**Hand-over after the customer visit: motorised reciprocating actuator on a tilting stand**

The customer supplies builders of small test rigs for rubbing, wiping and push tests. The builders put the unit inside their own guarded cabinets and fit the stop button themselves. They want a rod that goes out and back for as long as power is on, at a speed set by their supply. The customer expects to take 2,000 a year.

- **Motion:** 60 mm stroke, up to 120 cycles a minute.
- **Thrust:** 20 N lasting, which includes lifting the attachment, and 50 N for a few seconds. The rod tip must stand 70 N pushing it back.
- **Attachment:** up to 0.3 kg, screwed onto an M6 stud with at least 12 mm of thread.
- **Supply:** two wires only, 0 to 24 V DC, limited to 2 A (48 W), with a 5.5 x 2.1 mm barrel plug. A blocked unit must not burn out.
- **Aiming:** by hand without tools, from level to 60 degrees upward. With the rod level, it must also shift 80 mm toward or away from the sample while the stand stays put. It must hold its aim at 50 N.
- **Standing:** on smooth glass or laminate. No drilling, no marks, and it must come off again.
- **Size and mass:** footprint at most 350 x 230 mm, and at most 1.5 kg, because the builders ship by parcel.
- **Surroundings:** indoors, dry. People setting up samples will knock the rod sideways.
- **Service:** a wearing part may be changed in the field, if it comes from a catalogue and needs only hand tools.
- **Cost:** 75 euros to make, packed. The customer was firm on this.

We have the usual small equipment maker's shop: machining, welding, sheet metal, printing and assembly. Outside firms do our castings, mouldings, extrusions, springs, coatings and catalogue drive parts.

# The design

**What the rod asks for**

At 120 cycles a minute the rod covers 60 mm in a quarter of a second and reverses four times a second. The supply offers two wires and a voltage, so the reversing is best done mechanically. Thrust sets the drive and the tilt locks. A sideways knock sets the sheet metal. The brief gives no figure for it, so I take 30 N at the tip.

**Crank or screw**

A lead screw would need a mean speed of 240 mm/s, end sensors and a reversing driver. A crank needs none of these. A Scotch yoke removes the slanting link, but its pin pushes up to 30 mm off the rod line. That puts 20 N x 30 mm = 0.6 Nm on the guide, and it adds a wearing slot. A plain link gives about 0.7 Nm, so the yoke gains little.

I choose a 30 mm crank and an 80 mm link. The rod line passes through the crank shaft, so both strokes take the same time. The link swings 22 degrees each way.

**Motor and reducer**

The rod moves fastest at 32 mm per radian of crank, so 20 N needs 0.64 Nm there. A bought 24 V brushed gear motor gives 0.7 Nm at 0.65 A, or 0.7 / 0.032 = 21.9 N. It stalls at 2.2 Nm and 1.8 A, which is 69 N and within the 2 A limit. Its 30:1 spur gearbox brings about 3,600 rpm down to 120. A thermal protector cuts off a motor that stalls at full voltage.

The output shaft is ordered 16.5 mm long, so its end lies about 1.8 mm below the passing link. The link pulls 12.3 mm in front of the gearbox's bronze bush.

**Two bearing blocks, and their price**

The M6 stud needs a shoulder behind it, so the rod is 8 mm, hardened and ground. It runs in two housed ball bushes, 34 x 30 x 22 mm catalogue blocks set end to end.

At mid stroke the link pushes sideways with 20 N x tan 22° = 8 N, 86 mm from the rear bush's centre. That is the 0.7 Nm. A single bush would work at about its rating under it. For 50 km at 14.4 m a minute that means some 58 hours, and I estimate that 50 N would take it over its static rating. The second block, 30 mm further forward, turns the moment into about 31 N and 23 N, far below their 274 N rating. A 0.3 kg attachment at full stroke puts about 13 N on the front bush and 10 N on the rear one. The second block costs its own price and 30 mm of plate and rod.

**Crank, link and rod end**

The crank is 15 x 8 mm aluminium bar, milled, with a broached D bore. The link is 3 mm galvanised sheet, laser-cut, with both eyes reamed in one jig. Each eye has a flanged plastic bush that runs dry on a 6 mm shoulder screw, over a nylon washer.

The rod end is 12 mm steel bar with one milled flat. A fork would need more milling and a second bearing face. The link lies outboard of both crank and rod end, so it passes over the shaft.

**The head plate**

One upright plate carries the motor behind and the linkage in front. A milled plate would need thickness for stiffness. Folded 2.5 mm galvanised sheet gets it from a flange, costs less, and needs no tooling at 2,000 a year.

The flange takes the tilt bracket and runs on toward the rear block as a 13 mm lip, which ends clear of the block's screws. The weakest section is the bend relief beside the block: 30 N x 152 mm over 31 mm³ is 147 MPa. If the lip stopped with the flange, the same notch would see 30 N x 210 mm, or 203 MPa. Soft sheet can yield from about 140 MPa, so the plate is S250GD, which yields from 250.

**Aiming: two joints and an arm**

A post with one tilt joint can aim the rod but cannot shift it level. An 85 mm arm with a joint at each end does both. With the rod level, the arm swings from 54 to 126 degrees and moves the head 100 mm.

The lower joint is at most 85 + 35 = 120 mm from the rod line, so 50 N asks it for 6.0 Nm. Clamping at the pivot itself gives too little friction radius. I put each wing knob's stud 15 mm out, in an arc slot.

Finger-tight, a knob with 40 mm wings squeezes with about 1,120 N. Bare zinc at a friction of 0.15 would hold 5.0 Nm. With brake linings on both faces, at 0.4, it holds 2 x 0.4 x 1,120 N x 15 mm = 13.4 Nm. Wings of 26 mm would hold 8.8 Nm, less than 70 N on the tip and the weight ask for.

The brackets are 3 mm S355MC steel, laser-cut and bent. They share one outline and differ in where their slots end. The arm is 6 mm steel and turns on brass bushes pressed into the brackets. The slots end where the running crank still clears the foot. The upper one also ends before the rod, with the arm fully back, comes down on the foot.

**Standing on glass**

With the arm upright and the rod level, the thrust acts 169 mm above the table. Holding 50 N by weight alone, over a half-base of 135 mm, would take more than 6 kg. Four 45 mm suction cups hold 40 N each. The two on the lifting side resist with 80 N x 270 mm = 21.6 Nm, while 70 N asks for 11.8 Nm.

The cups sit under an H of 20 mm slotted aluminium profile, with a 250 mm spine and two 200 mm feet. A welded frame would need a jig and paint. Sawn stock profile needs only bought corner brackets, screws and nuts.

**The lead**

One 4.5 mm two-core lead is soldered to the motor's tags and ends in the barrel socket. A P-clip under a flange nut takes any pull, so the tags feel neither pulls nor tilting.

**Assembly and service**

The nuts go into the profiles first, then the H is squared and tightened, and cups and caps are fitted. Bushes are pressed into brackets and link, and the linings are glued into the arm. The lower bracket and arm go onto the spine.

The head is built separately: bracket, both blocks, motor, rod, nut, rod end, crank, link. The block screws are tightened only when the rod slides freely through both blocks. It then goes onto the arm, and the lead is soldered last. To change a ball bush, take off the link, rod end and nut, draw the rod, and undo its block's four M4 screws from behind.

**Check against the brief**

- **Stroke and speed:** met, 60 mm and 120 cycles a minute.
- **20 N lasting:** to be tested. 21.9 N leaves 2 N for the rod's own weight and for friction, to which the second block's seals add. A warm protector holds less than 0.75 A: its hot value must be checked against the motor's 0.65 A.
- **50 N for seconds:** met on paper, but for the gearbox shaft. The motor gives it, and the two ball bushes carry about 78 N and 58 N. The shaft takes 50 N / cos 22° = 54 N sideways, and its maker must say what it bears.
- **70 N on the tip:** met on paper, again but for the shaft, which takes 75 N. The two ball bushes carry about 109 N and 81 N. The lower joint sees 8.4 Nm plus about 1.0 Nm of weight, against the 13.4 that a finger-tight knob holds. The wide wings have a price: a rod blocked near dead centre makes the joint slip later than with 26 mm, which spares the gears less. The shaft can then take 112 N or more.
- **Attachment:** met, 15 mm of M6. Shaking 0.3 kg and the rod takes about 2.5 N.
- **Supply and blocking:** the supply limit is met, with 1.8 A at stall. Surviving a block is missed: I estimate that the protector trips within about 10 s at 24 V, but below about 10 V it may not trip at all. It resets once power is off. The motor also needs a hand-reset thermal switch, to be chosen by blocked runs from 10 V up to about 20 V: the protector holds 0.75 A and is sure to trip only at about twice that.
- **Aiming:** met, up to 72 degrees, and 100 mm of level shift. With the arm swung forward, the rod can be aimed at the stand or the table. No stop prevents this, and one on either joint alone would cut the level shift, so the instructions must warn of it.
- **Holding aim at 50 N:** met, 6.0 Nm plus about 1.0 Nm of weight, against 13.4.
- **Standing:** to be tested. The cups hold the thrust on paper. With the rod steep, a side knock takes 30 N x 354 mm = 10.6 Nm of their 80 N x 180 mm = 14.4 Nm. At 130 mm apart they would have only 10.4 Nm. How long they keep their vacuum is not known. Lifting the rims frees them. Soft PVC can stain laminate, so a non-staining grade must be found and tried.
- **Footprint:** met, 315 x 225 mm over the cups.
- **Mass:** met, about 1.3 kg.
- **Surroundings:** met for dry rooms. The sheet's cut edges are bare.
- **Sideways knocks:** met on paper for the sheet parts at 30 N with the rod steep. The customer must confirm the 30 N. Across its pivot hole the lower bracket sees 30 N x 307 mm over 44 mm³, about 209 MPa. Soft steel can yield from 140, so both brackets are S355MC, which yields from 355. The plate's notch sees 147 MPa, and its S250GD yields from 250. The arm is not shown to hold: its lower knob hole sees 30 N x 238 mm over 45 mm³, 159 MPa, plus 5.2 Nm of twist, and S235 yields from 235. Both must be worked out together, or the arm made of S355.
- **Service:** met for the ball bushes, with a catalogue block and hand tools. Missed for the brushed motor: its shaft is made to order and its lead soldered. It needs a catalogue shaft that clears the link, and plug-on terminals.
- **Cost:** not costed. The second block adds to it; stock profile, folded sheet and bought gear motor serve it.

Only the link's faces keep the round rod from turning, so the tip can rock slightly. The crank runs open and relies on the cabinet's guard.

The thermal switch is not in the model that follows. These steps hold up its release:

1. Find the thermal switch's setting, then give it a place on the motor.
2. Cost the unit against 75 euros.
3. Close the points left open above.

design.py (build123d, millimetres) builds the pieces and their assembly, and ends with product, the parts list, where each made piece names the folder of its shop programs. Its other words: bodies: what moves as one, the first standing still; joins: how the copies of a body hold; joints: a tree, each at 0 in the pose drawn; stops: copies that meet at the end of a range; loops: pins that close a linkage; couples: gears, screws, belts and cables; cables: drawn only; order: each copy with the way it comes from, and how far; show: about six seconds of the product at work; comes_out: pulls right out; yearly: how many are made in a year; spec: the ratings, loads, sizes and flows of such a product; drives: what moves each axis; tools: tool points with their payload; tolerances: datums, sizes and fits that matter, by piece. Part 1 of 2:

FILE: design.py
"""Crank-driven reciprocating actuator on a tilting stand."""
import math

from build123d import *


# Profile 20 x 20, slot 6
PROFILE, PROFILE_R, PROFILE_BORE = 20, 1.5, 4.2
SLOT_W, SLOT_LIP, SLOT_DEPTH = 6.2, 1.6, 6.1
SLOT_ROOM, SLOT_WALL = 11, 3.5  # room under the lips
SPINE_L, FOOT_L = 250, 200
FOOT_X = (SPINE_L + PROFILE) / 2

# End cap
CAP_T, CAP_EDGE = 2.5, 0.6
PEG_D, PEG_L, PEG_CORE = 4, 6, 2  # hollow peg, free in the profile's bore
RIB_D, RIB_W, RIB_LEAD, RIBS = 4.5, 0.5, 2, 4  # only the peg's crush ribs grip, with about 70 N
TONGUE_W, TONGUE_T, TONGUE_L, TONGUE_AT = 5, 1.6, 3, 8.2

# Suction cup, standing free on its rim; pressing it flat drives out 4.5 ml of air, and its spring-back pulls the vacuum
CUP_D, CUP_H, CUP_RIM, CUP_Y = 45, 12, 1, 90
CUP_NECK, CUP_HOLLOW, CUP_SHOULDER = 14, 6, 7.8
CUP_BOLT_L, CUP_BOLT_Z, CUP_BOLT_HEAD = 7, 10.5, (10, 1.5)
BASE_Z, BASE_TOP = CUP_H + PROFILE / 2, CUP_H + PROFILE

# Corner bracket
CORNER_LEG, CORNER_W, CORNER_LAND = 20, 17, 3
CORNER_WALL, CORNER_CHEEK, CORNER_SCREW = 2.5, 1.7, 12
CORNER_WINDOW, CORNER_DRAFT = (5.5, 5.1, 1.8), 1.5
LUG_FROM, LUG_L, LUG_H, LUG_W = 16, 3, 1.3, 5.8  # keys into the slot

# Sector bracket, arm and knobs
SECTOR_R, SECTOR_T, SECTOR_H, SECTOR_BEND = 22, 3, 16.5, 2
SECTOR_FOOT, SECTOR_FOOT_R, SECTOR_FRONT = 20, 5, 9.5
SECTOR_PITCH = 30
ARC_R, ARC_W = 15, 5.5
LOWER_ARC, UPPER_ARC = (55, 175), (30, 125)  # the slots end where the running crank still clears foot, table and knobs; the upper one starts at 30 to keep the rod off the foot
PIVOT_X = 49
ARM_L, ARM_W, ARM_T = 85, 14, 6
KNOB_D, KNOB_H, KNOB_NECK, KNOB_EDGE = 12.5, 10.5, 2.5, 1.5
WING_SPAN, WING_T, WING_BLEND = 40, 5.6, 8
WING_POCKET, WING_POCKET_AT = (12, 2.4, 6), 12.3
KNOB_BOLT_L, KNOB_COLLAR, KNOB_CORE, KNOB_PROUD = 12, (10, 2.5), 6, 0.3
LINING_D, LINING_T, LINING_SEAT_D, LINING_SEAT = 12, 1.5, 12.2, 0.5  # friction washer, glued into a seat in the arm
KNOB_WASHER_T, KNOB_WASHER_BACK = 2, 1  # a second lining, on a steel back, lies under the knob
ARM_GAP = LINING_T - LINING_SEAT

# Arm bush: pressed into the sector up to its head, and tapped for the screw that keeps the arm on
EYE_D, BUSH_D, BUSH_SEAT_D, BUSH_PRESS = 8, 7.95, 10, 0.04
BUSH_HEAD_D, BUSH_HEAD_T, ARM_COLLAR, ARM_PLAY = 11.5, 1, 0.8, 0.5  # the end play outlasts the sheets' tolerance

# Head plate; its origin is the crank shaft
PLATE_T, PLATE_BACK, PLATE_NOSE, PLATE_STEP = 2.5, 10.5, 205.5, 84
PLATE_NARROW, PLATE_WIDE = 34, 37
FLANGE_L, FLANGE_W, FLANGE_BEND, FLANGE_HOLE, FLANGE_R, RELIEF_W = 52, 22, 2, 6, 2, 2.5
LIP_L, LIP_W = 58, 13  # the flange runs on as a lip that stiffens the nose as far as the block
FLANGE_X = FLANGE_L / 2 - PLATE_STEP
PLATE_FACE = PLATE_BACK + PLATE_T
BOSS_HOLE = 12.3

# Bearing block, pattern SC8UU, with a ball bush LM8UU between circlips DIN 472 15 x 1
BLOCK_W, BLOCK_L, BLOCK_H, BLOCK_AXIS = 34, 30, 22, 11
BLOCK_WAIST, BLOCK_WING, BLOCK_SEAT, BLOCK_SLOPE, BLOCK_EDGE = 30, 18, 6, 3.5, 1
CROWN_FOOT, CROWN_TOP = 17.5, 9.5
BLOCK_HOLES, BLOCK_DRILL, BLOCK_SINK = (18, 24), 3.3, 4.8
BLOCK_TAP = 8
BLOCK_XS = (1.5 * BLOCK_L - PLATE_NOSE, BLOCK_L / 2 - PLATE_NOSE)  # rear and front block, end to end
LM_D, LM_L = 15, 24
LM_BALL, LM_BALLS, LM_ROWS, LM_SEAL = 1.6, 11, 4, 1.5
CLIP_T, CLIP_GROOVE_D, CLIP_GROOVE_W = 1, 15.7, 1.1
CLIP_B, CLIP_LUG, CLIP_HOLE, CLIP_GAP = 2, 3.4, 1.5, 4.2

# Rod and rod end
ROD_D, ROD_BODY, ROD_THREAD, TIP_L, THREAD_LEAD = 8, 143, 6, 15, 0.7  # the tip takes attachments with M6
TAIL_L, ROD_RELIEF_D, ROD_RELIEF_W, NUT_GAP = 15, 4.6, 1.6, 0.3
END_D, END_L, END_PIN, END_FLAT, END_FLAT_L = 12, 28, 22, 3, 13
END_CHAMFERS = (0.5, 1)
END_DRILL, END_DRILL_L, END_TAP_L = 5, 13.5, 11.5
ROD_OUT = PLATE_FACE + BLOCK_AXIS

# Crank and link
CRANK_R, CRANK_W, CRANK_T, CRANK_RECESS_D, CRANK_RECESS = 30, 15, 8, 12.2, 0.5
HUB_LEAD_D, HUB_LEAD = 6.1, 0.6  # a round lead to the D bore; its floor stops on the end of the shaft's flat
LINK_L, LINK_W, LINK_T = 80, 12, 3
BREAK = 0.3

# Link pivots: a flanged plain bush 6 x 8 x 4 in each eye runs on a shoulder screw, over a nylon washer for M6
PIN_D, PIN_L, PIN_THREAD_L, PIN_NECK = 6, 6, 10, (4, 1.2)
PIN_HEAD_D, PIN_HEAD_H, PIN_HEAD_EDGE, PIN_KEY = 10, 2, 0.8, 2.5
LINER_FLANGE_D, LINER_FLANGE_T, LINER_BORE = 12, 1, 6.04
THRUST_D, THRUST_BORE, THRUST_T = 12, 6.4, 1.6
PIN_SEAT = ROD_OUT + END_FLAT
LINK_PLAY = PIN_L - THRUST_T - LINK_T - LINER_FLANGE_T
LINK_FACE = THRUST_T + LINK_PLAY / 2 + LINK_T
CRANK_FACE = PIN_SEAT + CRANK_RECESS

# Gear motor: 37 mm spur gearbox, six M3 on a 31 mm circle, 6 mm D shaft
BOX_D, BOX_L, BOX_RING, BOX_OFFSET = 37, 21.5, 31, 7
BOSS_D, BOSS_H, SHAFT_D, SHAFT_FLAT, SHAFT_L = 12, 7.5, 6, 2.5, 16.5  # the shaft is ordered this short, so that the link passes over its end
FLAT_FROM = CRANK_FACE - CRANK_T + HUB_LEAD - PLATE_BACK
BOX_WALL, BOX_FRONT, BOX_REAR, OUT_BUSH_D, OUT_CLIP_T = 0.6, 3.5, 2.5, 8, 0.7
POST_D, POST_R, POST_ANGLES, SPINDLE_D, SPACER_D = 4, 15, (60, 240, 300), 2, 3
STAGES = ((0.4, 12, 36), (0.4, 12, 40), (0.6, 11, 33))  # module, pinion, wheel
LEVELS = ((-18.5, -15.5), (-15, -11.5), (-10.5, -4))  # faces of each wheel
SHIFT, BACKLASH, END_PLAY, SECOND_SPINDLE_R = 0.35, 0.04, 0.1, 8.5
CAN_D, CAN_L = 35.8, 50
LANCE_AT, LANCE_L, LANCE_W, LANCE_ANGLE = 18, 14, 3.8, 10
VENT_AT, VENT_SIZE, VENT_ANGLE, STAKE_STEP = 2.7, (4, 1.5), 24, 15
TAG_R, TAG_L, TAG_W, TAG_T, TAG_ANGLE = 13, 6, 3.8, 0.5, 155
CAN_WALL, CAN_BOSS_D, MOTOR_SHAFT, MOTOR_BUSH_D, MOTOR_BUSH_L = 1.2, 13, 3.17, 8, 3.7
ROTOR_D, STACK_FROM, STACK_L, POLES, AIR_GAP, MAGNET_ARC = 23, 9, 22, 5, 0.5, 124
COMM_D, COMM_FROM, COMM_L, BRUSH, BRUSH_L, CARRIER_L = 8, 37, 9, 4, 5, 9
PTC_SIZE = (1.2, 5, 5)
CAN_BORE = CAN_D - 2 * CAN_WALL
BRUSH_Z = -COMM_FROM - COMM_L + BRUSH / 2 + 1

# Lead with its in-line barrel socket 5.5 x 2.1
LEAD_D, CORE_D = 4.5, 1.6
GRIP_W, GRIP_T, GRIP_AT = 10, 0.5, 9.5  # P-clip that keeps pulls off the solder tags
SOCKET_D, SOCKET_L, SOCKET_NOSE, SOCKET_AT, SOCKET_ANGLE = 13, 42, 11, (-1, 204), 288

ARM_ANGLE, HEAD_ANGLE, CRANK_ANGLE, UPPER_KNOB_ANGLE = 56, -24.5, 49.5, -32

# Fasteners
M3, M4, M5 = 3, 4, 5
M3_CLEAR, M4_CLEAR, M5_CLEAR = 3.4, 4.5, 5.5
WASHER_BORE, M6_NUT_H, HUB_SCREW_L, SET_SCREW_L, FLANGE_SCREW_L, PIVOT_SCREW_L = 5.3, 5.2, 8, 4, 14, 10

LOW = (Align.CENTER, Align.CENTER, Align.MIN)
HIGH = (Align.CENTER, Align.CENTER, Align.MAX)


def polar(r, degrees):
    return r * math.cos(math.radians(degrees)), r * math.sin(math.radians(degrees))


def corner_angle(a, b, opposite):
    """The angle between sides a and b of a triangle."""
    return math.degrees(math.acos((a * a + b * b - opposite * opposite) / (2 * a * b)))


def bearing(p, q):
    return math.degrees(math.atan2(q[1] - p[1], q[0] - p[0]))


PIN = polar(-CRANK_R, CRANK_ANGLE)
WRIST_X = PIN[0] - math.sqrt(LINK_L**2 - PIN[1] ** 2)
CENTRES = [m * (pinion + wheel) / 2 for m, pinion, wheel in STAGES]
SECOND_ANGLE = corner_angle(BOX_OFFSET, SECOND_SPINDLE_R, CENTRES[2])
SECOND_SPINDLE = polar(SECOND_SPINDLE_R, SECOND_ANGLE)
FIRST_SPINDLE = polar(CENTRES[0], SECOND_ANGLE + corner_angle(SECOND_SPINDLE_R, CENTRES[0], CENTRES[1]))
BOX_SCREWS = [polar(BOX_RING / 2, 30 + 60 * k) for k in range(6)]
BLOCK_SCREWS = [(sx * BLOCK_HOLES[0] / 2, sy * BLOCK_HOLES[1] / 2) for sx in (-1, 1) for sy in (-1, 1)]
FOOT_SCREWS = (-SECTOR_PITCH / 2, SECTOR_PITCH / 2)


# ---------------------------------------------------------------- base

def profile_section():
    half = PROFILE / 2
    floor = SLOT_ROOM / 2 - (SLOT_DEPTH - SLOT_WALL)
    side = [(half + 1, SLOT_W / 2), (half - SLOT_LIP, SLOT_W / 2), (half - SLOT_LIP, SLOT_ROOM / 2), (half - SLOT_WALL, SLOT_ROOM / 2), (half - SLOT_DEPTH, floor)]
    with BuildSketch() as section:
        RectangleRounded(PROFILE, PROFILE, PROFILE_R)
        with PolarLocations(0, 4):
            Polygon(*side, *[(x, -y) for x, y in reversed(side)], align=None, mode=Mode.SUBTRACT)
        fillet([v for v in section.vertices() if min(abs(v.X), abs(v.Y)) < SLOT_ROOM / 2 + 0.1], 0.4)
        Circle(PROFILE_BORE / 2, mode=Mode.SUBTRACT)
    return section.sketch


def profile_bar(length):
    section = profile_section()
    with BuildPart() as bar:
        extrude(section, amount=length / 2, both=True)
    return bar.part


def make_spine():
    return profile_bar(SPINE_L)


def make_foot():
    return profile_bar(FOOT_L)


def make_end_cap():
    with BuildPart() as cap:
        with BuildSketch():
            RectangleRounded(PROFILE, PROFILE, PROFILE_R)
        extrude(amount=CAP_T, taper=2)
        fillet(cap.edges().group_by(Axis.Z)[-1], CAP_EDGE)
        Cylinder(PEG_D / 2, PEG_L, align=HIGH)
        chamfer(cap.edges().group_by(Axis.Z)[0], BREAK)
        with BuildSketch(*[Plane.XZ.rotated((0, 0, 360 * k / RIBS)) for k in range(RIBS)]):
            root, start = PEG_D / 2 - BREAK, 2 * BREAK - PEG_L
            Polygon((root, 0), (root, start), (RIB_D / 2, start + RIB_LEAD), (RIB_D / 2, 0), align=None)
        extrude(amount=RIB_W / 2, both=True)
        with Locations((0, 0, -PEG_L)):
            Cone(PEG_CORE / 2, PEG_CORE / 2 - 0.1, PEG_L + 0.5, align=LOW, mode=Mode.SUBTRACT)
        with BuildSketch():
            with Locations((0, TONGUE_AT), (0, -TONGUE_AT)):
                Rectangle(TONGUE_W, TONGUE_T)
        extrude(amount=-TONGUE_L, taper=1)
    return cap.part


def leg(along, inward, side=1):
    """A point of the corner bracket's section, measured along a leg and in from its back."""
    return side * (along - inward) / math.sqrt(2), (along + inward) / math.sqrt(2)


CORNER_TIP, CORNER_TOP = leg(CORNER_LEG, 0), leg(CORNER_LEG, CORNER_LAND)


def corner_outside():
    """The corner is the origin, and the open side looks along +Z."""
    tip, top, lean = CORNER_TIP, CORNER_TOP, math.tan(math.radians(CORNER_DRAFT))
    with BuildPart() as outside:
        with BuildSketch(Plane.XZ):
            Polygon(leg(1, 0), tip, top, (-top[0], top[1]), (-tip[0], tip[1]), leg(1, 0, -1), align=None)
        extrude(amount=CORNER_W / 2, both=True)
        with BuildSketch(Plane.YZ):  # draft both ways from the parting
            cheek = [(CORNER_W / 2 - lean * abs(z - tip[1]), z) for z in (0, tip[1], top[1])]
            Polygon(*cheek, *[(-y, z) for y, z in reversed(cheek)], align=None)
        extrude(amount=CORNER_LEG, both=True, mode=Mode.INTERSECT)
        with BuildSketch(Plane.XZ):
            for side in (-1, 1):
                lug = [leg(LUG_FROM, 0, side), leg(LUG_FROM + LUG_H, -LUG_H, side), leg(LUG_FROM + LUG_L, 0, side)]
                Polygon(*lug[::side], align=None)
        extrude(amount=LUG_W / 2, both=True)
    return outside.part


def make_corner_bracket():
    outside, top = corner_outside(), CORNER_TOP
    window_x, window_z = leg(CORNER_SCREW, CORNER_WALL / 2)
    with BuildPart() as bracket:
        add(outside)
        with BuildPart(mode=Mode.SUBTRACT) as pocket:
            with BuildSketch(Plane.XY.offset(top[1] + 1)):
                Rectangle(2 * top[0] - 1, CORNER_W - 2 * CORNER_CHEEK)
            extrude(amount=-top[1], taper=2 * CORNER_DRAFT)
            with BuildSketch(Plane.XZ):
                Polygon(leg(CORNER_WALL, CORNER_WALL), leg(2 * CORNER_LEG, CORNER_WALL), leg(2 * CORNER_LEG, CORNER_WALL, -1), align=None)
            extrude(amount=CORNER_W, both=True, mode=Mode.INTERSECT)
            fillet([e for e in pocket.edges() if e.center().Z < top[1] + 0.5 and e.length > 4], 0.8)
        with BuildSketch(Plane.XY.offset(window_z - 5)):
            with Locations((window_x, 0), (-window_x, 0)):
                RectangleRounded(*CORNER_WINDOW)
        extrude(amount=10, taper=-2 * CORNER_DRAFT, mode=Mode.SUBTRACT)
    return bracket.part


def make_suction_cup():
    """Soft PVC, round the head of an M5 stud."""
    rim, neck = CUP_D / 2, CUP_NECK / 2
    bolt = make_cup_bolt()
    with BuildPart() as cup:
        with BuildSketch(Plane.XZ) as section:
            with BuildLine():
                TangentArc((0, CUP_HOLLOW), (rim - CUP_RIM, 0), tangent=(1, 0))
                Polyline((rim - CUP_RIM, 0), (rim, 0), (rim - 0.1, CUP_RIM))
                RadiusArc((rim - 0.1, CUP_RIM), (neck, CUP_SHOULDER), -CUP_D)
                Polyline((neck, CUP_SHOULDER), (neck - 0.3, CUP_H), (0, CUP_H), (0, CUP_HOLLOW))
            make_face()
            fillet(section.vertices().sort_by_distance((neck, CUP_SHOULDER, 0))[0], 1.5)
        revolve(axis=Axis.Z)
        with Locations(CUP_BOLT):
            add(bolt, mode=Mode.SUBTRACT)
    return cup.part


def make_cup_bolt():
    pin = shank(M5, CUP_BOLT_L)
    with BuildPart() as bolt:
        with BuildSketch():
            RegularPolygon(CUP_BOLT_HEAD[0] / 2, 6)
        extrude(amount=CUP_BOLT_HEAD[1])
        add(pin)
    return bolt.part


# ---------------------------------------------------------------- tilt joints

def bend_section(inner, thick):
    """A quarter ring about the origin, in the first quadrant."""
    with BuildSketch() as ring:
        Circle(inner + thick)
        Circle(inner, mode=Mode.SUBTRACT)
        Rectangle(inner + thick, inner + thick, align=(Align.MIN, Align.MIN), mode=Mode.INTERSECT)
    return ring.sketch


def sector_bracket(arc):
    """The pivot is the origin; the front face lies on z = 0 and the foot points to -Z."""
    outer = SECTOR_BEND + SECTOR_T
    bend = bend_section(SECTOR_BEND, SECTOR_T)
    with BuildPart() as sector:
        with BuildSketch():
            with BuildLine():
                CenterArc((0, 0), SECTOR_R, 0, 180)
                Polyline((-SECTOR_R, 0), (-SECTOR_R, outer - SECTOR_H), (SECTOR_R, outer - SECTOR_H), (SECTOR_R, 0))
            make_face()
            SlotArc(Edge.make_circle(ARC_R, start_angle=arc[0], end_angle=arc[1]), ARC_W, mode=Mode.SUBTRACT)
        extrude(amount=-SECTOR_T)
        CounterSinkHole(BUSH_SEAT_D / 2, BUSH_SEAT_D / 2 + BREAK, counter_sink_angle=90)  # reamed for the arm bush
        with BuildSketch(Plane((0, outer - SECTOR_H, -outer), (0, 0, 1), (1, 0, 0))):
            add(bend)
        extrude(amount=SECTOR_R, both=True)
        with BuildSketch(Plane.XZ.offset(SECTOR_H)) as foot:
            with Locations((0, -outer)):
                Rectangle(2 * SECTOR_R, SECTOR_FOOT - outer, align=(Align.CENTER, Align.MAX))
            fillet(foot.vertices().group_by(Axis.Y)[0], SECTOR_FOOT_R)
            with Locations(*[(x, -SECTOR_FRONT) for x in FOOT_SCREWS]):
                Circle(M5_CLEAR / 2, mode=Mode.SUBTRACT)
        extrude(amount=-SECTOR_T)
    return sector.part


def make_sector_bracket():
    return sector_bracket(LOWER_ARC)


def make_head_sector_bracket():
    return sector_bracket(UPPER_ARC)


ARM_EYES, ARM_CLAMPS = (0, ARM_L), (ARC_R, ARM_L - ARC_R)


def make_arm():
    """The side toward the sectors lies on z = 0."""
    with BuildPart() as arm:
        with BuildSketch():
            with Locations((ARM_L / 2, 0)):
                SlotCenterToCenter(ARM_L, ARM_W)
        extrude(amount=ARM_T)
        with Locations(Plane.YX), Locations(*[(0, x) for x in ARM_EYES]):
            CounterSinkHole(EYE_D / 2, EYE_D / 2 + BREAK, counter_sink_angle=90)
        with Locations(Plane.YX), Locations(*[(0, x) for x in ARM_CLAMPS]):
            CounterBoreHole(M5 / 2, LINING_SEAT_D / 2, LINING_SEAT)  # tapped for the knobs, with the friction washers' seats
    return arm.part


BUSH_SHOULDER = SECTOR_T + ARM_COLLAR
BUSH_L = BUSH_SHOULDER + ARM_T + ARM_PLAY


def make_arm_bush():
    """The head bears on z = 0; the arm's greased eye turns on the thin end."""
    with BuildPart() as bush:
        Cylinder((BUSH_SEAT_D + BUSH_PRESS) / 2, BUSH_SHOULDER, align=LOW)
        chamfer(bush.edges().group_by(Axis.Z)[-1], BREAK)
        Cylinder(BUSH_D / 2, BUSH_L, align=LOW)
        chamfer(bush.edges().group_by(Axis.Z)[-1], BREAK)
        Cylinder(BUSH_HEAD_D / 2, BUSH_HEAD_T, align=HIGH)
        Hole(M5 / 2)  # tapped for the pivot screw
    return bush.part


def make_wing_knob():
    """The stud's steel collar stands proud of the plastic and bears on z = 0."""
    bolt = make_knob_bolt()
    with BuildPart() as knob:
        with BuildSketch(Plane.XY.offset(KNOB_NECK)) as plan:
            SlotOverall(WING_SPAN, WING_T)
            Circle(KNOB_D / 2)
            fillet([v for v in plan.vertices() if abs(v.X) < KNOB_D / 2 and abs(v.Y) > 1], WING_BLEND)
        extrude(amount=KNOB_H - KNOB_NECK)
        draft(knob.faces().filter_by(Plane.XY, reverse=True), Plane.XY.offset(KNOB_NECK), 1)
        fillet(knob.edges().group_by(Axis.Z)[-1], KNOB_EDGE)
        with Locations((0, 0, KNOB_PROUD)):
            Cone(KNOB_D / 2 - 0.2, KNOB_D / 2 - 0.1, KNOB_NECK - KNOB_PROUD, align=LOW)
        with BuildSketch(Plane.XY.offset(KNOB_NECK)):
            with Locations((WING_POCKET_AT, 0), (-WING_POCKET_AT, 0)):
                SlotOverall(*WING_POCKET[:2])
        extrude(amount=WING_POCKET[2], taper=1, mode=Mode.SUBTRACT)
        add(bolt, mode=Mode.SUBTRACT)
    return knob.part


def make_knob_bolt():
    core, pin = hexagon(8, KNOB_CORE), shank(M5, KNOB_BOLT_L)
    with BuildPart() as bolt:
        Cylinder(KNOB_COLLAR[0] / 2, KNOB_COLLAR[1], align=LOW)
        add([pin, Pos(Z=KNOB_COLLAR[1]) * core])
    return bolt.part


# ---------------------------------------------------------------- head

FLANGE_ROOT = FLANGE_BEND + PLATE_T - PLATE_WIDE / 2
FLANGE_ENDS = (-PLATE_STEP - LIP_L, FLANGE_L - PLATE_STEP)
BEND_L, BEND_X = FLANGE_L + LIP_L, sum(FLANGE_ENDS) / 2
FLANGE_HOLES = [FLANGE_X + x for x in (*FOOT_SCREWS, 0)]


def head_plate_face():
    """The upright part of the head plate, as far as the flange's bend."""
    with BuildSketch() as face:
        with Locations((-PLATE_NOSE, 0)):
            Rectangle(PLATE_NOSE - PLATE_STEP, PLATE_NARROW, align=(Align.MIN, Align.CENTER))
        fillet(face.vertices().group_by(Axis.X)[0], 1)
        with Locations((-PLATE_STEP, 0)):
            Rectangle(PLATE_STEP - BOX_OFFSET, PLATE_WIDE, align=(Align.MIN, Align.CENTER))
        with Locations((-BOX_OFFSET, 0)):
            Circle(PLATE_WIDE / 2)
        with Locations((BEND_X, FLANGE_ROOT)):
            Rectangle(BEND_L, PLATE_WIDE, align=(Align.CENTER, Align.MAX), mode=Mode.SUBTRACT)
        with Locations((FLANGE_ENDS[0] - RELIEF_W / 2, FLANGE_ROOT - 5), (FLANGE_ENDS[1] + RELIEF_W / 2, FLANGE_ROOT - 5)):
            SlotCenterToCenter(10, RELIEF_W, rotation=90, mode=Mode.SUBTRACT)  # bend reliefs notch the lower edge
        Circle(BOSS_HOLE / 2, mode=Mode.SUBTRACT)
        with Locations((-BOX_OFFSET, 0)), Locations(*BOX_SCREWS):
            Circle(M3_CLEAR / 2, mode=Mode.SUBTRACT)
        with Locations(*[(x + dx, dy) for x in BLOCK_XS for dx, dy in BLOCK_SCREWS]):
            Circle(M4_CLEAR / 2, mode=Mode.SUBTRACT)
    return face.sketch


def head_plate_flange():
    """Flange and lip, from the end of the bend toward -Y."""
    bend = FLANGE_BEND + PLATE_T
    with BuildSketch() as flange:
        with Locations((BEND_X, 0)):
            Rectangle(BEND_L, LIP_W - bend, align=(Align.CENTER, Align.MAX))
        with Locations((FLANGE_X, 0)):
            Rectangle(FLANGE_L, FLANGE_W - bend, align=(Align.CENTER, Align.MAX))
        fillet([v for v in flange.vertices() if v.Y < -1], FLANGE_R)
        with Locations(*[(x, FLANGE_BEND - PLATE_BACK) for x in FLANGE_HOLES]):
            Circle(FLANGE_HOLE / 2, mode=Mode.SUBTRACT)
    return flange.sketch


def make_head_plate():
    """The back lies on z = 0, and the flange points to -Z."""
    face, bend, flange = head_plate_face(), bend_section(FLANGE_BEND, PLATE_T), head_plate_flange()
    with BuildPart() as plate:
        extrude(face, amount=PLATE_T)
        with BuildSketch(Plane((BEND_X, FLANGE_ROOT, -FLANGE_BEND), (0, 0, 1), (1, 0, 0))):
            add(bend)
        extrude(amount=BEND_L / 2, both=True)
        with BuildSketch(Plane.XZ.offset(PLATE_WIDE / 2)):
            with Locations((0, -FLANGE_BEND)):
                add(flange)
        extrude(amount=-PLATE_T)
    return plate.part


def housing_section():
    """Across the rod, with the seat on the first axis."""
    side = [(BLOCK_W / 2 - BLOCK_EDGE, 0), (BLOCK_W / 2, BLOCK_EDGE), (BLOCK_W / 2, BLOCK_SEAT), (BLOCK_WAIST / 2, BLOCK_SEAT + BLOCK_SLOPE),
            (BLOCK_WAIST / 2, BLOCK_WING), (CROWN_FOOT / 2, BLOCK_WING), (CROWN_TOP / 2, BLOCK_H)]
    with BuildSketch() as section:
        Polygon(*side, *[(-x, y) for x, y in reversed(side)], align=None)
        fillet(section.vertices(), 0.5)
    return section.sketch


def make_bearing_housing():
    """The seat lies on z = 0, and the rod runs along X."""
    section = housing_section()
    with BuildPart() as housing:
        with BuildSketch(Plane.YZ):
            add(section)
        extrude(amount=BLOCK_L / 2, both=True)
        with BuildSketch(Plane.XY.offset(BLOCK_AXIS)):  # half of the bore with its lead-in and circlip groove
            bore, groove, end = LM_D / 2, CLIP_GROOVE_D / 2, BLOCK_L / 2
            side = [(end, 0), (end, bore + BREAK), (end - BREAK, bore), (LM_L / 2 + CLIP_GROOVE_W, bore), (LM_L / 2 + CLIP_GROOVE_W, groove), (LM_L / 2, groove), (LM_L / 2, bore)]
            Polygon(*side, *[(-x, y) for x, y in reversed(side)], align=None)
        revolve(axis=Axis((0, 0, BLOCK_AXIS), (1, 0, 0)), mode=Mode.SUBTRACT)
        with Locations((0, 0, BLOCK_WING)), Locations(*BLOCK_SCREWS):
            CounterSinkHole(BLOCK_DRILL / 2, BLOCK_SINK / 2, counter_sink_angle=90)
        with Locations(*BLOCK_SCREWS):
            Cylinder(M4 / 2, BLOCK_TAP, align=LOW, mode=Mode.SUBTRACT)
    return housing.part


ROD_L = TAIL_L + ROD_BODY + TIP_L


def make_rod():
    """Hardened and ground shaft, 8 h6, with M6 at both ends; the tail's end is z = 0."""
    body, thread, relief, shoulder = ROD_D / 2, ROD_THREAD / 2, ROD_RELIEF_D / 2, TAIL_L + ROD_BODY
    with BuildPart() as rod:
        with BuildSketch(Plane.XZ):
            Polygon((0, 0), (thread - THREAD_LEAD, 0), (thread, THREAD_LEAD), (thread, TAIL_L - ROD_RELIEF_W), (relief, TAIL_L - ROD_RELIEF_W), (relief, TAIL_L),
                    (body - BREAK, TAIL_L), (body, TAIL_L + BREAK), (body, shoulder - BREAK), (body - BREAK, shoulder),
                    (thread, shoulder), (thread, ROD_L - THREAD_LEAD), (thread - THREAD_LEAD, ROD_L), (0, ROD_L), align=None)
        revolve(axis=Axis.Z)
    return rod.part


def make_rod_end():
    """The nut's face is z = 0, the bar lies at -Z and its flat looks along +Y."""
    with BuildPart() as end:
        Cylinder(END_D / 2, END_L, align=HIGH)
        chamfer(end.edges().group_by(Axis.Z)[-1], END_CHAMFERS[0])
        chamfer(end.edges().group_by(Axis.Z)[0], END_CHAMFERS[1])
        with Locations((0, END_FLAT, -END_L)):
            Box(END_D, END_D, END_FLAT_L, align=(Align.CENTER, Align.MIN, Align.MIN), mode=Mode.SUBTRACT)
        Cylinder(ROD_THREAD / 2, END_TAP_L, align=HIGH, mode=Mode.SUBTRACT)  # M6
        Cylinder(END_DRILL / 2, END_DRILL_L, align=HIGH, mode=Mode.SUBTRACT)
        with Locations((0, 0, -END_DRILL_L)):
            Cone(0, END_DRILL / 2, 0.3 * END_DRILL, align=HIGH, mode=Mode.SUBTRACT)
        with Locations(Plane.XZ.shift_origin((0, 0, -END_PIN))):
            Hole(M5 / 2)  # tapped for the link screw
    return end.part


def d_bore():
    """The section of the gear motor's shaft, with its flat toward +Y."""
    with BuildSketch() as bore:
        Circle(SHAFT_D / 2)
        with Locations((0, SHAFT_FLAT)):
            Rectangle(SHAFT_D, SHAFT_D, align=(Align.CENTER, Align.MIN), mode=Mode.SUBTRACT)
    return bore.sketch


def make_crank():
    """The shaft is the origin, and the pin lies at -X."""
    bore = d_bore()
    with BuildPart() as crank:
        with BuildSketch():
            with Locations((-CRANK_R / 2, 0)):
                SlotCenterToCenter(CRANK_R, CRANK_W)
        extrude(amount=CRANK_T)
        chamfer(crank.edges().group_by(Axis.Z)[-1] + crank.edges().group_by(Axis.Z)[0], BREAK)
        with Locations((0, 0, CRANK_T), (-CRANK_R, 0, CRANK_T)):  # the recess at the pin locates the thrust washer
            Cylinder(CRANK_RECESS_D / 2, CRANK_RECESS, align=HIGH, mode=Mode.SUBTRACT)
        extrude(bore, amount=CRANK_T, mode=Mode.SUBTRACT)  # the flat carries the torque; the hub screws take up its play
        Cylinder(HUB_LEAD_D / 2, HUB_LEAD, align=LOW, mode=Mode.SUBTRACT)
        Cone(HUB_LEAD_D / 2 + BREAK, HUB_LEAD_D / 2, BREAK, align=LOW, mode=Mode.SUBTRACT)
        with Locations((-CRANK_R, 0)):
            Hole(M5 / 2)  # tapped for the link screw
        with Locations(Plane.XZ.shift_origin((0, 0, CRANK_T / 2))):
            Hole(M3 / 2)  # tapped from both edges for the hub screws
            with Locations((-CRANK_R, 0)):
                Cylinder(M4 / 2, CRANK_W, align=HIGH, mode=Mode.SUBTRACT)  # tapped for the set screw
    return crank.part


def make_link():
    """The outer side, from which the bushes are pressed in, lies on z = 0."""
    with BuildPart() as link:
        with BuildSketch():
            with Locations((LINK_L / 2, 0)):
                SlotCenterToCenter(LINK_L, LINK_W)
        extrude(amount=LINK_T)
        with Locations(Plane.YX), Locations((0, 0), (0, LINK_L)):
            CounterSinkHole(EYE_D / 2, EYE_D / 2 + BREAK, counter_sink_angle=90)
    return link.part


# ---------------------------------------------------------------- ball bush, bought

def tube(outer, inner, start, end):
    with BuildPart() as ring:
        with BuildSketch(Plane.XY.offset(start)):
            Circle(outer / 2)
            Circle(inner / 2, mode=Mode.SUBTRACT)
        extrude(amount=end - start)
    return ring.part


LM_BORE = ROD_D + 0.02
LM_RACE = LM_BORE + 2 * LM_BALL
LM_PITCH = LM_BALL - 0.05


def make_ball_bush_sleeve():
    with BuildPart() as sleeve:
        Cylinder(LM_D / 2, LM_L)
        chamfer(sleeve.edges().filter_by(GeomType.CIRCLE), BREAK)
        Hole(LM_RACE / 2)
        with Locations((0, 0, (LM_L - LM_SEAL) / 2), (0, 0, (LM_SEAL - LM_L) / 2)):
            Cylinder(LM_D / 2 - 1, LM_SEAL, mode=Mode.SUBTRACT)
    return sleeve.part


def make_ball_cage():
    with BuildPart() as cage:
        Cylinder(LM_RACE / 2, LM_L - 2 * LM_SEAL)
        Hole(LM_BORE / 2 + 0.25)
        with PolarLocations(LM_RACE / 2 - 1, LM_ROWS):
            Box(3, LM_BALL + 0.05, LM_BALLS * LM_PITCH + 0.1, mode=Mode.SUBTRACT)
    return cage.part


def make_ball_row():
    with BuildPart() as row:
        with Locations(*[((LM_BORE + LM_BALL) / 2, 0, (k - (LM_BALLS - 1) / 2) * LM_PITCH) for k in range(LM_BALLS)]):
            Sphere(LM_BALL / 2)
    return row.part


def make_ball_bush_seal():
    return tube(LM_D - 2, ROD_D - 0.04, LM_L / 2 - LM_SEAL, LM_L / 2 - BREAK)


def make_circlip():
    outer = CLIP_GROOVE_D / 2
    lug = math.degrees(math.asin((CLIP_GAP / 2 + CLIP_HOLE) / (outer - CLIP_LUG / 2)))
    with BuildPart() as ring:
        with BuildSketch():
            Circle(outer)
            with Locations((0, -0.2 * CLIP_B)):
                Circle(outer - 0.8 * CLIP_B, mode=Mode.SUBTRACT)
            Rectangle(CLIP_GAP + CLIP_HOLE, 2 * outer, align=(Align.CENTER, Align.MAX), mode=Mode.SUBTRACT)
            with Locations(*[polar(outer - CLIP_LUG / 2 - 0.05, 270 + side * lug) for side in (-1, 1)]):
                Circle(CLIP_LUG / 2)
                Circle(CLIP_HOLE / 2, mode=Mode.SUBTRACT)
        extrude(amount=CLIP_T)
    return ring.part


# ---------------------------------------------------------------- gear motor, bought
# Gearbox pieces have the front face on z = 0; motor pieces have the can's front there.

def gear_outline(module, teeth, shift):
    """Involute teeth of 20 degrees, the first one on +X."""
    pressure, pitch = math.radians(20), module * teeth / 2
    base, tip, root = pitch * math.cos(pressure), pitch + module * (1 + shift), pitch - module * (1.25 - shift)

    def half_tooth(r):
        roll = math.acos(min(base / r, 1))
        thick = module * (math.pi / 2 + 2 * shift * math.tan(pressure)) - BACKLASH
        return math.degrees(thick / (2 * pitch) + math.tan(pressure) - pressure - math.tan(roll) + roll)

    flank = (root, (max(root, base) + tip) / 2, tip)
    with BuildSketch() as gear:
        with BuildLine():
            for k in range(teeth):
                middle = 360 * k / teeth
                rise = [polar(r, middle - half_tooth(r)) for r in flank]
                fall = [polar(r, middle + half_tooth(r)) for r in reversed(flank)]
                ThreePointArc(*rise)
                Line(rise[-1], fall[0])
                ThreePointArc(*fall)
                Line(fall[-1], polar(root, middle + 360 / teeth - half_tooth(root)))
        make_face()
    return gear.sketch


def compound_gear(stage, top):
    """The wheel of a stage with the pinion of the next."""
    wheel, pinion = gear_outline(STAGES[stage][0], STAGES[stage][2], -SHIFT), gear_outline(*STAGES[stage + 1][:2], SHIFT)
    low, high = LEVELS[stage]
    with BuildPart() as gear:
        extrude(Pos(Z=low) * wheel, amount=high - low, dir=(0, 0, 1))
        extrude(Pos(Z=high) * pinion, amount=top - high, dir=(0, 0, 1))
        Hole(SPINDLE_D / 2 + 0.02, depth=BOX_L)
    return gear.part


FIRST_TOP, SECOND_TOP = LEVELS[1][1] + 0.5, -BOX_FRONT - END_PLAY


def make_first_gear():
    return compound_gear(0, FIRST_TOP)


def make_second_gear():
    return compound_gear(1, SECOND_TOP)


def spindle(*spacers):
    with BuildPart() as pin:
        Cylinder(SPINDLE_D / 2, BOX_L, align=HIGH)
        for low, high in spacers:
            with Locations((0, 0, low)):
                Cylinder(SPACER_D / 2, high - low, align=LOW)
    return pin.part


def make_first_spindle():
    return spindle((BOX_REAR - BOX_L, LEVELS[0][0] - END_PLAY), (FIRST_TOP + END_PLAY, -BOX_FRONT))


def make_second_spindle():
    return spindle((BOX_REAR - BOX_L, LEVELS[1][0] - END_PLAY))


def make_output_shaft():
    wheel = gear_outline(STAGES[2][0], STAGES[2][2], -SHIFT)
    low, high = LEVELS[2]
    with BuildPart() as shaft:
        with Locations((0, 0, high)):
            Cylinder(SHAFT_D / 2 - 0.01, SHAFT_L - high, align=LOW)
        chamfer(shaft.edges().group_by(Axis.Z)[-1], BREAK)
        extrude(Pos(Z=low) * wheel, amount=high - low, dir=(0, 0, 1))
        with Locations((0, 0, high)):
            Cylinder(OUT_BUSH_D / 2, -high - BOX_FRONT - END_PLAY, align=LOW)
        with Locations((0, 0, BOSS_H + END_PLAY)):
            Cylinder(OUT_BUSH_D / 2 + 0.5, OUT_CLIP_T, align=LOW)  # retaining clip
        with Locations((0, SHAFT_FLAT, FLAT_FROM)):
            Box(SHAFT_D, 1, SHAFT_L, align=(Align.CENTER, Align.MIN, Align.MIN), mode=Mode.SUBTRACT)
    return shaft.part


def make_output_bush():
    return tube(OUT_BUSH_D, SHAFT_D + 0.02, -BOX_FRONT, BOSS_H)


POSTS = [polar(POST_R, a) for a in POST_ANGLES]


def make_gearbox_front():
    with BuildPart() as front:
        with Locations((BOX_OFFSET, 0)):
            Cylinder(BOSS_D / 2, BOSS_H, align=LOW)
        chamfer(front.edges().group_by(Axis.Z)[-1], 0.5)
        Cylinder(BOX_D / 2 - BOX_WALL, BOX_FRONT, align=HIGH)
        with Locations(*POSTS):
            Cylinder(POST_D / 2, BOX_L - BOX_REAR, align=HIGH)
            Cylinder(POST_D / 2 - 0.5, BOX_L, align=HIGH)
        with Locations((BOX_OFFSET, 0)):
            Hole(OUT_BUSH_D / 2)
        with Locations(FIRST_SPINDLE, SECOND_SPINDLE):
            Hole(SPINDLE_D / 2)
        with Locations(*BOX_SCREWS):
            Hole(M3 / 2)
    return front.part


def make_gearbox_rear():
    with BuildPart() as rear:
        with BuildSketch(Plane.XY.offset(-BOX_L)):
            Circle(BOX_D / 2 - BOX_WALL)
            Circle(CAN_BOSS_D / 2, mode=Mode.SUBTRACT)
            with Locations(*POSTS):
                Circle(POST_D / 2 - 0.5, mode=Mode.SUBTRACT)
            with Locations(FIRST_SPINDLE, SECOND_SPINDLE):
                Circle(SPINDLE_D / 2, mode=Mode.SUBTRACT)
        extrude(amount=BOX_REAR)
    return rear.part


def make_gearbox_sleeve():
    return tube(BOX_D, BOX_D - 2 * BOX_WALL, -BOX_L, 0)


def on_can(angle, z, way=1):
    """A plane that touches the can, its X along the circumference."""
    return Plane((*polar(CAN_D / 2, angle), z), (*polar(way, angle + 90), 0), (*polar(1, angle), 0))


def make_motor_can():
    lance = [(0, -LANCE_L / 2), (LANCE_W, 3.5 - LANCE_L / 2), (LANCE_W, LANCE_L / 2 - 3.5), (0, LANCE_L / 2)]
    with BuildPart() as can:
        Cylinder(CAN_D / 2, CAN_L, align=HIGH)
        fillet(can.edges().group_by(Axis.Z)[-1], 1)
        Cylinder(CAN_BOSS_D / 2, BOX_REAR, align=LOW)
        with Locations((0, 0, -CAN_WALL)):
            Cylinder(CAN_BORE / 2, CAN_L, align=HIGH, mode=Mode.SUBTRACT)
        Hole(MOTOR_BUSH_D / 2)
        for way in (-1, 1):  # lanced tabs stop the magnets
            hinge = on_can(90 + way * LANCE_ANGLE, -LANCE_AT, way)
            with BuildSketch(hinge):
                Polygon(*lance, align=None)
            extrude(amount=-2 * CAN_WALL, mode=Mode.SUBTRACT)
            with BuildSketch(Plane(hinge.location * Location((-0.05, 0, -0.05), (0, 28, 0)))):
                Polygon(*lance, align=None)
            extrude(amount=-CAN_WALL)
        with BuildSketch(*[on_can(a + way * VENT_ANGLE, -VENT_AT) for a in (0, 180) for way in (-1, 1)]):
            SlotOverall(*VENT_SIZE)
        extrude(amount=-2 * CAN_WALL, mode=Mode.SUBTRACT)
        with BuildSketch(*[on_can(a + k * STAKE_STEP, -CAN_L) for a in (90, 270) for k in (-1, 0, 1)]):
            Rectangle(1, 3)  # notches where the end cap is staked
        extrude(amount=-2 * CAN_WALL, mode=Mode.SUBTRACT)
    return can.part


def make_motor_magnet():
    with BuildPart() as magnet:
        with BuildSketch(Plane.XZ):
            with Locations((ROTOR_D / 2 + AIR_GAP, -STACK_FROM - STACK_L / 2)):
                Rectangle((CAN_BORE - ROTOR_D) / 2 - AIR_GAP, STACK_L + 4, align=(Align.MIN, Align.CENTER))
        revolve(axis=Axis.Z, revolution_arc=MAGNET_ARC)
    return magnet.part


def make_motor_bush():
    return tube(MOTOR_BUSH_D, MOTOR_SHAFT + 0.04, 0, MOTOR_BUSH_L)


def make_motor_end_cap():
    with BuildPart() as cap:
        with Locations((0, 0, CAN_WALL - CAN_L)):
            Cylinder(CAN_BOSS_D / 2, MOTOR_BUSH_L, align=HIGH)
            fillet(cap.edges().group_by(Axis.Z)[0], 1)
            Cylinder(CAN_BORE / 2, CAN_WALL, align=HIGH)
            Hole(MOTOR_BUSH_D / 2)
            with PolarLocations(TAG_R, 2):
                Box(3, TAG_W + 2, 2 * CAN_WALL, mode=Mode.SUBTRACT)
    return cap.part


def make_brush_carrier():
    with BuildPart() as carrier:
        with Locations((0, 0, CAN_WALL - CAN_L)):
            Cylinder(CAN_BORE / 2, CARRIER_L, align=LOW)
            with Locations((0, 0, 1.5)):
                Cylinder(CAN_BORE / 2 - 1.5, CARRIER_L, align=LOW, mode=Mode.SUBTRACT)
            Hole(COMM_D / 2 + 1)
            with PolarLocations(TAG_R, 2):
                Box(3, TAG_W + 2, CAN_WALL + 0.8, align=HIGH)
                Box(TAG_T, TAG_W, 2 * TAG_L, mode=Mode.SUBTRACT)
    return carrier.part


def make_brush_arm():
    """Solder tag and leaf spring in one strip."""
    back = COMM_D / 2 + BRUSH_L
    with BuildPart() as arm:
        with BuildSketch(Plane.YZ.offset(TAG_R - TAG_T / 2)) as tag:
            with Locations((0, -CAN_L - TAG_L)):
                Rectangle(TAG_W, CAN_L + TAG_L + BRUSH_Z + BRUSH / 2, align=(Align.CENTER, Align.MIN))
            fillet(tag.vertices().group_by(Axis.Y)[0], 1.2)
        extrude(amount=TAG_T)
        with BuildSketch(Plane.XY.offset(BRUSH_Z)):
            Polygon((TAG_R, 0), (TAG_R, TAG_W / 2), (back - 2, back + 0.3), (-BRUSH / 2, back + 0.3), (-BRUSH / 2, back), (back - 2.1, back), (TAG_R - 0.3, TAG_W / 2 - 0.1), (TAG_R - 0.3, 0), align=None)
        extrude(amount=BRUSH / 2, both=True)
    return arm.part


def make_thermal_protector():
    """A PTC chip in series with one brush; the strip runs on unbroken beneath it"""
    with BuildPart() as chip:
        with Locations((TAG_R + TAG_T / 2, 0, BRUSH_Z + BRUSH / 2)):
            Box(*PTC_SIZE, align=(Align.MIN, Align.CENTER, Align.MAX))
    return chip.part


def make_carbon_brush():
    with BuildPart() as brush:
        with Locations((0, 0, BRUSH_Z)):
            Box(BRUSH, COMM_D / 2 + BRUSH_L, BRUSH, align=(Align.CENTER, Align.MIN, Align.CENTER))
            Cylinder(COMM_D / 2, BRUSH, mode=Mode.SUBTRACT)
    return brush.part


def make_motor_rotor():
    """Shaft and lamination stack, with a thrust collar at each bush."""
    with BuildPart() as rotor:
        with BuildSketch(Plane.XY.offset(-STACK_FROM)):
            Circle(ROTOR_D / 2)
            Circle(ROTOR_D / 2 - 1.5, mode=Mode.SUBTRACT)
            with PolarLocations(ROTOR_D / 2, POLES, 180 / POLES):
                Rectangle(5, 1.8, mode=Mode.SUBTRACT)
            with PolarLocations(ROTOR_D / 4 - 0.3, POLES):
                Rectangle(ROTOR_D / 2 - 0.6, 3)
            Circle(3.5)
        extrude(amount=-STACK_L)
        with Locations((0, 0, BOX_L + LEVELS[0][1])):
            Cylinder(MOTOR_SHAFT / 2, BOX_L + LEVELS[0][1] + CAN_L + 3, align=HIGH)
        with Locations((0, 0, -CAN_WALL - END_PLAY - 1), (0, 0, CAN_WALL + END_PLAY - CAN_L)):
            Cylinder(3, 1, align=LOW)
    return rotor.part


def make_rotor_winding():
    stack = make_motor_rotor()
    with BuildPart() as winding:
        with BuildSketch(Plane.YZ.offset(3.6)) as coil:
            with Locations((0, -STACK_FROM - STACK_L / 2)):
                RectangleRounded(8, STACK_L + 8, 3.5)
        with BuildPart(mode=Mode.PRIVATE) as one:
            extrude(coil.sketch, amount=5.2)
        with PolarLocations(0, POLES):
            add(one.part)
        add(stack, mode=Mode.SUBTRACT)
    return winding.part


def make_commutator():
    with BuildPart() as commutator:
        with Locations((0, 0, -COMM_FROM)):
            Cylinder(COMM_D / 2, COMM_L, align=HIGH)
            with PolarLocations(COMM_D / 2, POLES):
                Box(1, 0.4, COMM_L, align=HIGH, mode=Mode.SUBTRACT)
            Cylinder(COMM_D / 2 + 2.5, COMM_FROM - STACK_FROM - STACK_L - 4, align=LOW)  # risers and varistor ring
            Hole(MOTOR_SHAFT / 2)
    return commutator.part


def make_motor_pinion():
    teeth = gear_outline(*STAGES[0][:2], SHIFT)
    low, high = LEVELS[0]
    with BuildPart() as pinion:
        extrude(Pos(Z=BOX_L + low) * teeth, amount=high - low, dir=(0, 0, 1))
        Hole(MOTOR_SHAFT / 2, depth=BOX_L)
    return pinion.part


def make_power_socket():
    """The mouth is z = 0, and the lead leaves at +Z."""
    body, nose, tail = SOCKET_D / 2, SOCKET_NOSE / 2, LEAD_D / 2 + 1
    with BuildPart() as socket:
        with BuildSketch(Plane.XZ) as section:
            Polygon((5.6 / 2, 0), (nose, 0), (nose, 8), (body, 12), (body, 27), (nose - 0.5, 31), (tail, SOCKET_L), (0, SOCKET_L),
                    (0, 1.5), (2 / 2, 1.5), (2 / 2, 10), (5.6 / 2, 10), align=None)
            fillet([v for v in section.vertices() if v.X > tail], 1)
        revolve(axis=Axis.Z)
    return socket.part


# ---------------------------------------------------------------- standard parts

def shank(d, length):
    with BuildPart() as pin:
        Cylinder(d / 2, length, align=HIGH)
        chamfer(pin.edges().group_by(Axis.Z)[0], 0.12 * d)
    return pin.part


def hexagon(flats, height):
    with BuildPart() as head:
        Cylinder(flats / math.sqrt(3), height, align=LOW)
        chamfer(head.edges().filter_by(GeomType.CIRCLE), 0.077 * flats)
        with BuildSketch():
            RegularPolygon(flats / 2, 6, major_radius=False)
        extrude(amount=height, mode=Mode.INTERSECT)
    return head.part


def key_socket(flats, top, depth):
    with BuildPart() as key:
        with BuildSketch(Plane.XY.offset(top)):
            RegularPolygon(flats / 2, 6, major_radius=False)
        extrude(amount=-depth)
    return key.part


def domed_head(across, height, rim, flat):
    with BuildPart() as head:
        with BuildSketch(Plane.XZ):
            with BuildLine():
                Polyline((flat / 2, height), (0, height), (0, 0), (across / 2, 0), (across / 2, rim))
                RadiusArc((across / 2, rim), (flat / 2, height), -0.5 * across)
            make_face()
        revolve(axis=Axis.Z)
    return head.part


def button_screw(d, length):
    """ISO 7380."""
    across, height, key = {4: (7.6, 2.2, 2.5), 5: (9.5, 2.75, 3)}[d]
    head, pin, socket = domed_head(across, height, 0.15 * height, 0.4 * across), shank(d, length), key_socket(key, height, 0.6 * height)
    with BuildPart() as screw:
        add([head, pin])
        add(socket, mode=Mode.SUBTRACT)
    return screw.part


def pan_screw(length):
    """ISO 7045 M3."""
    head, pin = domed_head(5.6, 2.4, 1, 3.2), shank(3, length)
    with BuildPart() as screw:
        add([head, pin])
        with BuildSketch(Plane.XZ.shift_origin((0, 0, 2.4)), Plane.YZ.shift_origin((0, 0, 2.4))):
            Polygon((-1.5, 0), (-0.5, -1.5), (0.5, -1.5), (1.5, 0), align=None)
        extrude(amount=0.35, both=True, mode=Mode.SUBTRACT)
    return screw.part


def make_sector_screw():
    return button_screw(M5, 8)


def make_pivot_screw():
    """ISO 7380-2 M5: its collar keeps the arm on the bush."""
    button = button_screw(M5, PIVOT_SCREW_L)
    with BuildPart() as screw:
        Cylinder(11.8 / 2, 1, align=LOW)
        add(button)
    return screw.part


def make_flange_screw():
    return button_screw(M5, FLANGE_SCREW_L)

def make_link_screw():
    """Shoulder screw with a low head; the shoulder, ground to f9, seats on z = 0."""
    thread, socket = shank(M5, PIN_THREAD_L - PIN_NECK[1]), key_socket(PIN_KEY, PIN_L + PIN_HEAD_H, PIN_KEY)
    with BuildPart() as screw:
        Cylinder(PIN_D / 2 - 0.01, PIN_L, align=LOW)
        with Locations((0, 0, PIN_L)):
            Cylinder(PIN_HEAD_D / 2, PIN_HEAD_H, align=LOW)
        fillet(screw.edges().group_by(Axis.Z)[-1], PIN_HEAD_EDGE)
        Cylinder(PIN_NECK[0] / 2, PIN_NECK[1], align=HIGH)
        add(Pos(Z=-PIN_NECK[1]) * thread)
        add(socket, mode=Mode.SUBTRACT)
    return screw.part


def make_link_bush():
    """Flanged plain bush; the flange seats on z = 0."""
    with BuildPart() as bush:
        Cylinder(EYE_D / 2, LINK_T, align=HIGH)
        chamfer(bush.edges().group_by(Axis.Z)[0], BREAK)
        Cylinder(LINER_FLANGE_D / 2, LINER_FLANGE_T, align=LOW)
        Hole(LINER_BORE / 2)
        chamfer(bush.edges().group_by(Axis.Z)[-1], BREAK)
    return bush.part


def make_thrust_washer():
    return tube(THRUST_D, THRUST_BORE, 0, THRUST_T)


def make_block_screw():
    return button_screw(M4, 8)


def make_gearbox_screw():
    return pan_screw(5)


def make_hub_screw():
    return pan_screw(HUB_SCREW_L)


def make_corner_screw():
    """ISO 4762 M5 x 8."""
    pin, socket = shank(5, 8), key_socket(4, 5, 2.75)
    with BuildPart() as screw:
        Cylinder(8.5 / 2, 5, align=LOW)
        chamfer(screw.edges().group_by(Axis.Z)[-1], 0.5)
        add(pin)
        add(socket, mode=Mode.SUBTRACT)
    return screw.part


def make_set_screw():
    """ISO 4026 M4 x 4."""
    pin, socket = shank(M4, SET_SCREW_L), key_socket(2, 0, 1.5)
    with BuildPart() as screw:
        add(pin)
        add(socket, mode=Mode.SUBTRACT)
    return screw.part


def make_jam_nut():
    """ISO 4032 M6."""
    blank = hexagon(10, M6_NUT_H)
    with BuildPart() as nut:
        add(blank)
        Hole(ROD_THREAD / 2)
    return nut.part


def make_lock_nut():
    """ISO 7040 M5."""
    blank = hexagon(8, 4.7)
    with BuildPart() as nut:
        Cylinder(7.5 / 2, 6.2, align=LOW)
        chamfer(nut.edges().group_by(Axis.Z)[-1], 0.5)
        add(blank)
        Hole(M5 / 2)
    return nut.part


def make_friction_washer():
    return tube(LINING_D, WASHER_BORE, 0, LINING_T)


def make_knob_washer():
    """The lining lies on z = 0, and its tight bore clings to the knob's stud."""
    with BuildPart() as washer:
        Cylinder(LINING_D / 2, KNOB_WASHER_T, align=LOW)
        with Locations((0, 0, KNOB_WASHER_T)):
            CounterBoreHole(M5 / 2, WASHER_BORE / 2, KNOB_WASHER_BACK)
    return washer.part


def make_lead_clip():
    """P-clip, shut on the lead, which runs along X; the screw's hole is the origin."""
    loop = LEAD_D / 2 + GRIP_T
    with BuildPart() as clip:
        with BuildSketch():
            Circle(GRIP_W / 2)
            Rectangle(GRIP_W, GRIP_AT, align=(Align.CENTER, Align.MIN))
            Circle(WASHER_BORE / 2, mode=Mode.SUBTRACT)
        extrude(amount=2 * GRIP_T)  # both ends of the folded band in one
        with Locations(Plane.YZ.shift_origin((0, GRIP_AT, loop))):
            Cylinder(loop, GRIP_W)
            Hole(LEAD_D / 2)
    return clip.part


def make_hammer_nut():
    """For slot 6, M5; its shoulders bear on the lips at z = 0, and the slot runs along X."""
    length, width, thick, bevel, neck = 10, 5.8, 3.1, 1, 1.3
    with BuildPart() as nut:
        with BuildSketch(Plane.YZ):
            side = [(length / 2 - bevel, -thick), (length / 2, bevel - thick), (length / 2, 0)]
            Polygon(*side, *[(-y, z) for y, z in reversed(side)], align=None)
        extrude(amount=width / 2, both=True)
        with BuildSketch() as plan:
            Rectangle(width, length)
            fillet([v for v in plan.vertices() if v.X * v.Y > 0], 0.45 * width)
        extrude(amount=-thick, mode=Mode.INTERSECT)
        with BuildSketch() as rib:
            Rectangle(width, width)
            fillet([v for v in rib.vertices() if v.X * v.Y > 0], 0.45 * width)
        extrude(amount=neck)
        Hole(M5 / 2)
    return nut.part


# ---------------------------------------------------------------- places
# Frames of the tilting parts have their Z toward the linkage side, and z = 0 over the middle of the spine.

FLIP = Rot(180, 0, 0)
CUP_BOLT = Pos(Z=CUP_BOLT_Z) * FLIP
LOWER = Location((PIVOT_X, 0, BASE_TOP + SECTOR_H), (90, 0, 0))
ARM = LOWER * Rot(Z=ARM_ANGLE)
UPPER = LOWER * Pos(*polar(ARM_L, ARM_ANGLE)) * Rot(Z=HEAD_ANGLE)
HEAD = UPPER * Pos(-FLANGE_X, PLATE_WIDE / 2 + SECTOR_H)
SECTORS = [LOWER * Pos(Z=SECTOR_FRONT), UPPER * Location((0, 0, SECTOR_FRONT), (0, 0, 180))]
SECTOR_HOLES = [[sector * Location((x, -SECTOR_H, -SECTOR_FRONT), (-90, 0, 0)) for x in FOOT_SCREWS] for sector in SECTORS]
ARM_BUSHES = [sector * FLIP for sector in SECTORS]
FLANGE_SEATS = [hole * Pos(Z=-PLATE_T) * FLIP for hole in SECTOR_HOLES[1]]
LEAD_CLIP = FLANGE_SEATS[1] * Rot(Z=180)
KNOBS = [ARM * Location((x, 0, SECTOR_FRONT + KNOB_WASHER_T), (0, 0, turn - ARM_ANGLE)) for x, turn in zip(ARM_CLAMPS, (0, UPPER_KNOB_ANGLE))]
BLOCKS = [HEAD * Pos(x, 0, PLATE_FACE) for x in BLOCK_XS]
BALL_BUSHES = [block * Location((0, 0, BLOCK_AXIS), (0, 90, 0)) for block in BLOCKS]
CRANK = HEAD * Location((0, 0, CRANK_FACE - CRANK_T), (0, 0, CRANK_ANGLE))
CRANK_PIN, WRIST = HEAD * Pos(*PIN, PIN_SEAT), HEAD * Pos(WRIST_X, 0, PIN_SEAT)
CRANK_EDGE = CRANK * Location((0, 0, CRANK_T / 2), (-90, 0, 0))
ROD_END = HEAD * Location(Plane((WRIST_X - END_PIN, 0, ROD_OUT), (0, -1, 0), (-1, 0, 0)))
ROD = ROD_END * Pos(Z=M6_NUT_H + NUT_GAP - TAIL_L)
GEARBOX = HEAD * Pos(-BOX_OFFSET, 0, PLATE_BACK)
MOTOR = GEARBOX * Pos(Z=-BOX_L)
TAGS = [MOTOR * Rot(Z=TAG_ANGLE + a) for a in (0, 180)]
SOCKET = Location(Plane((*SOCKET_AT, SOCKET_D / 2), z_dir=(*polar(1, SOCKET_ANGLE), 0)))


def meshed(stage, wheel_at, wheel_turn, pinion_at):
    """The turn of a pinion that puts its teeth into the gaps of its wheel."""
    _, pinion, wheel = STAGES[stage]
    line = bearing(wheel_at, pinion_at)
    return line + 180 + 180 / pinion - (wheel_turn - line) * wheel / pinion


SECOND_TURN = meshed(2, (BOX_OFFSET, 0), CRANK_ANGLE, SECOND_SPINDLE)
FIRST_TURN = meshed(1, SECOND_SPINDLE, SECOND_TURN, FIRST_SPINDLE)
ROTOR = MOTOR * Rot(Z=meshed(0, FIRST_SPINDLE, FIRST_TURN, (0, 0)))

QUARTERS = [(sx, sy) for sx in (-1, 1) for sy in (-1, 1)]
CUPS = [Location((sx * FOOT_X, sy * CUP_Y, 0), (0, 0, 90)) for sx, sy in QUARTERS]
CAPS = [Location(Plane((sx * FOOT_X, sy * FOOT_L / 2, BASE_Z), (0, 0, 1) if sx == sy else (1, 0, 0), (0, sy, 0))) for sx, sy in QUARTERS]
CORNERS = [Location(Plane((sx * SPINE_L / 2, sy * PROFILE / 2, BASE_Z), (sx, sy, 0), (-sx, sy, 0))) for sx, sy in QUARTERS]
# Where a corner screw meets the profile's face: X along the slot, Z outward.
SPINE_SEATS = [Location(Plane((sx * (SPINE_L / 2 - CORNER_SCREW), sy * PROFILE / 2, BASE_Z), (1, 0, 0), (0, sy, 0))) for sx, sy in QUARTERS]
FOOT_SEATS = [Location(Plane((sx * SPINE_L / 2, sy * (PROFILE / 2 + CORNER_SCREW), BASE_Z), (0, 1, 0), (-sx, 0, 0))) for sx, sy in QUARTERS]
CUP_SEATS = [cup * Location(Plane((0, 0, CUP_H), (1, 0, 0), (0, 0, -1))) for cup in CUPS]

if __name__ == "__main__":
    foot, cap, corner, cup, cup_bolt, corner_screw = make_foot(), make_end_cap(), make_corner_bracket(), make_suction_cup(), make_cup_bolt(), make_corner_screw()
    hammer_nut, arm_bush, knob, knob_bolt, knob_washer = make_hammer_nut(), make_arm_bush(), make_wing_knob(), make_knob_bolt(), make_knob_washer()
    lock_nut, lining, link_screw, link_bush, thrust_washer = make_lock_nut(), make_friction_washer(), make_link_screw(), make_link_bush(), make_thrust_washer()
    housing, sleeve, cage = make_bearing_housing(), make_ball_bush_sleeve(), make_ball_cage()
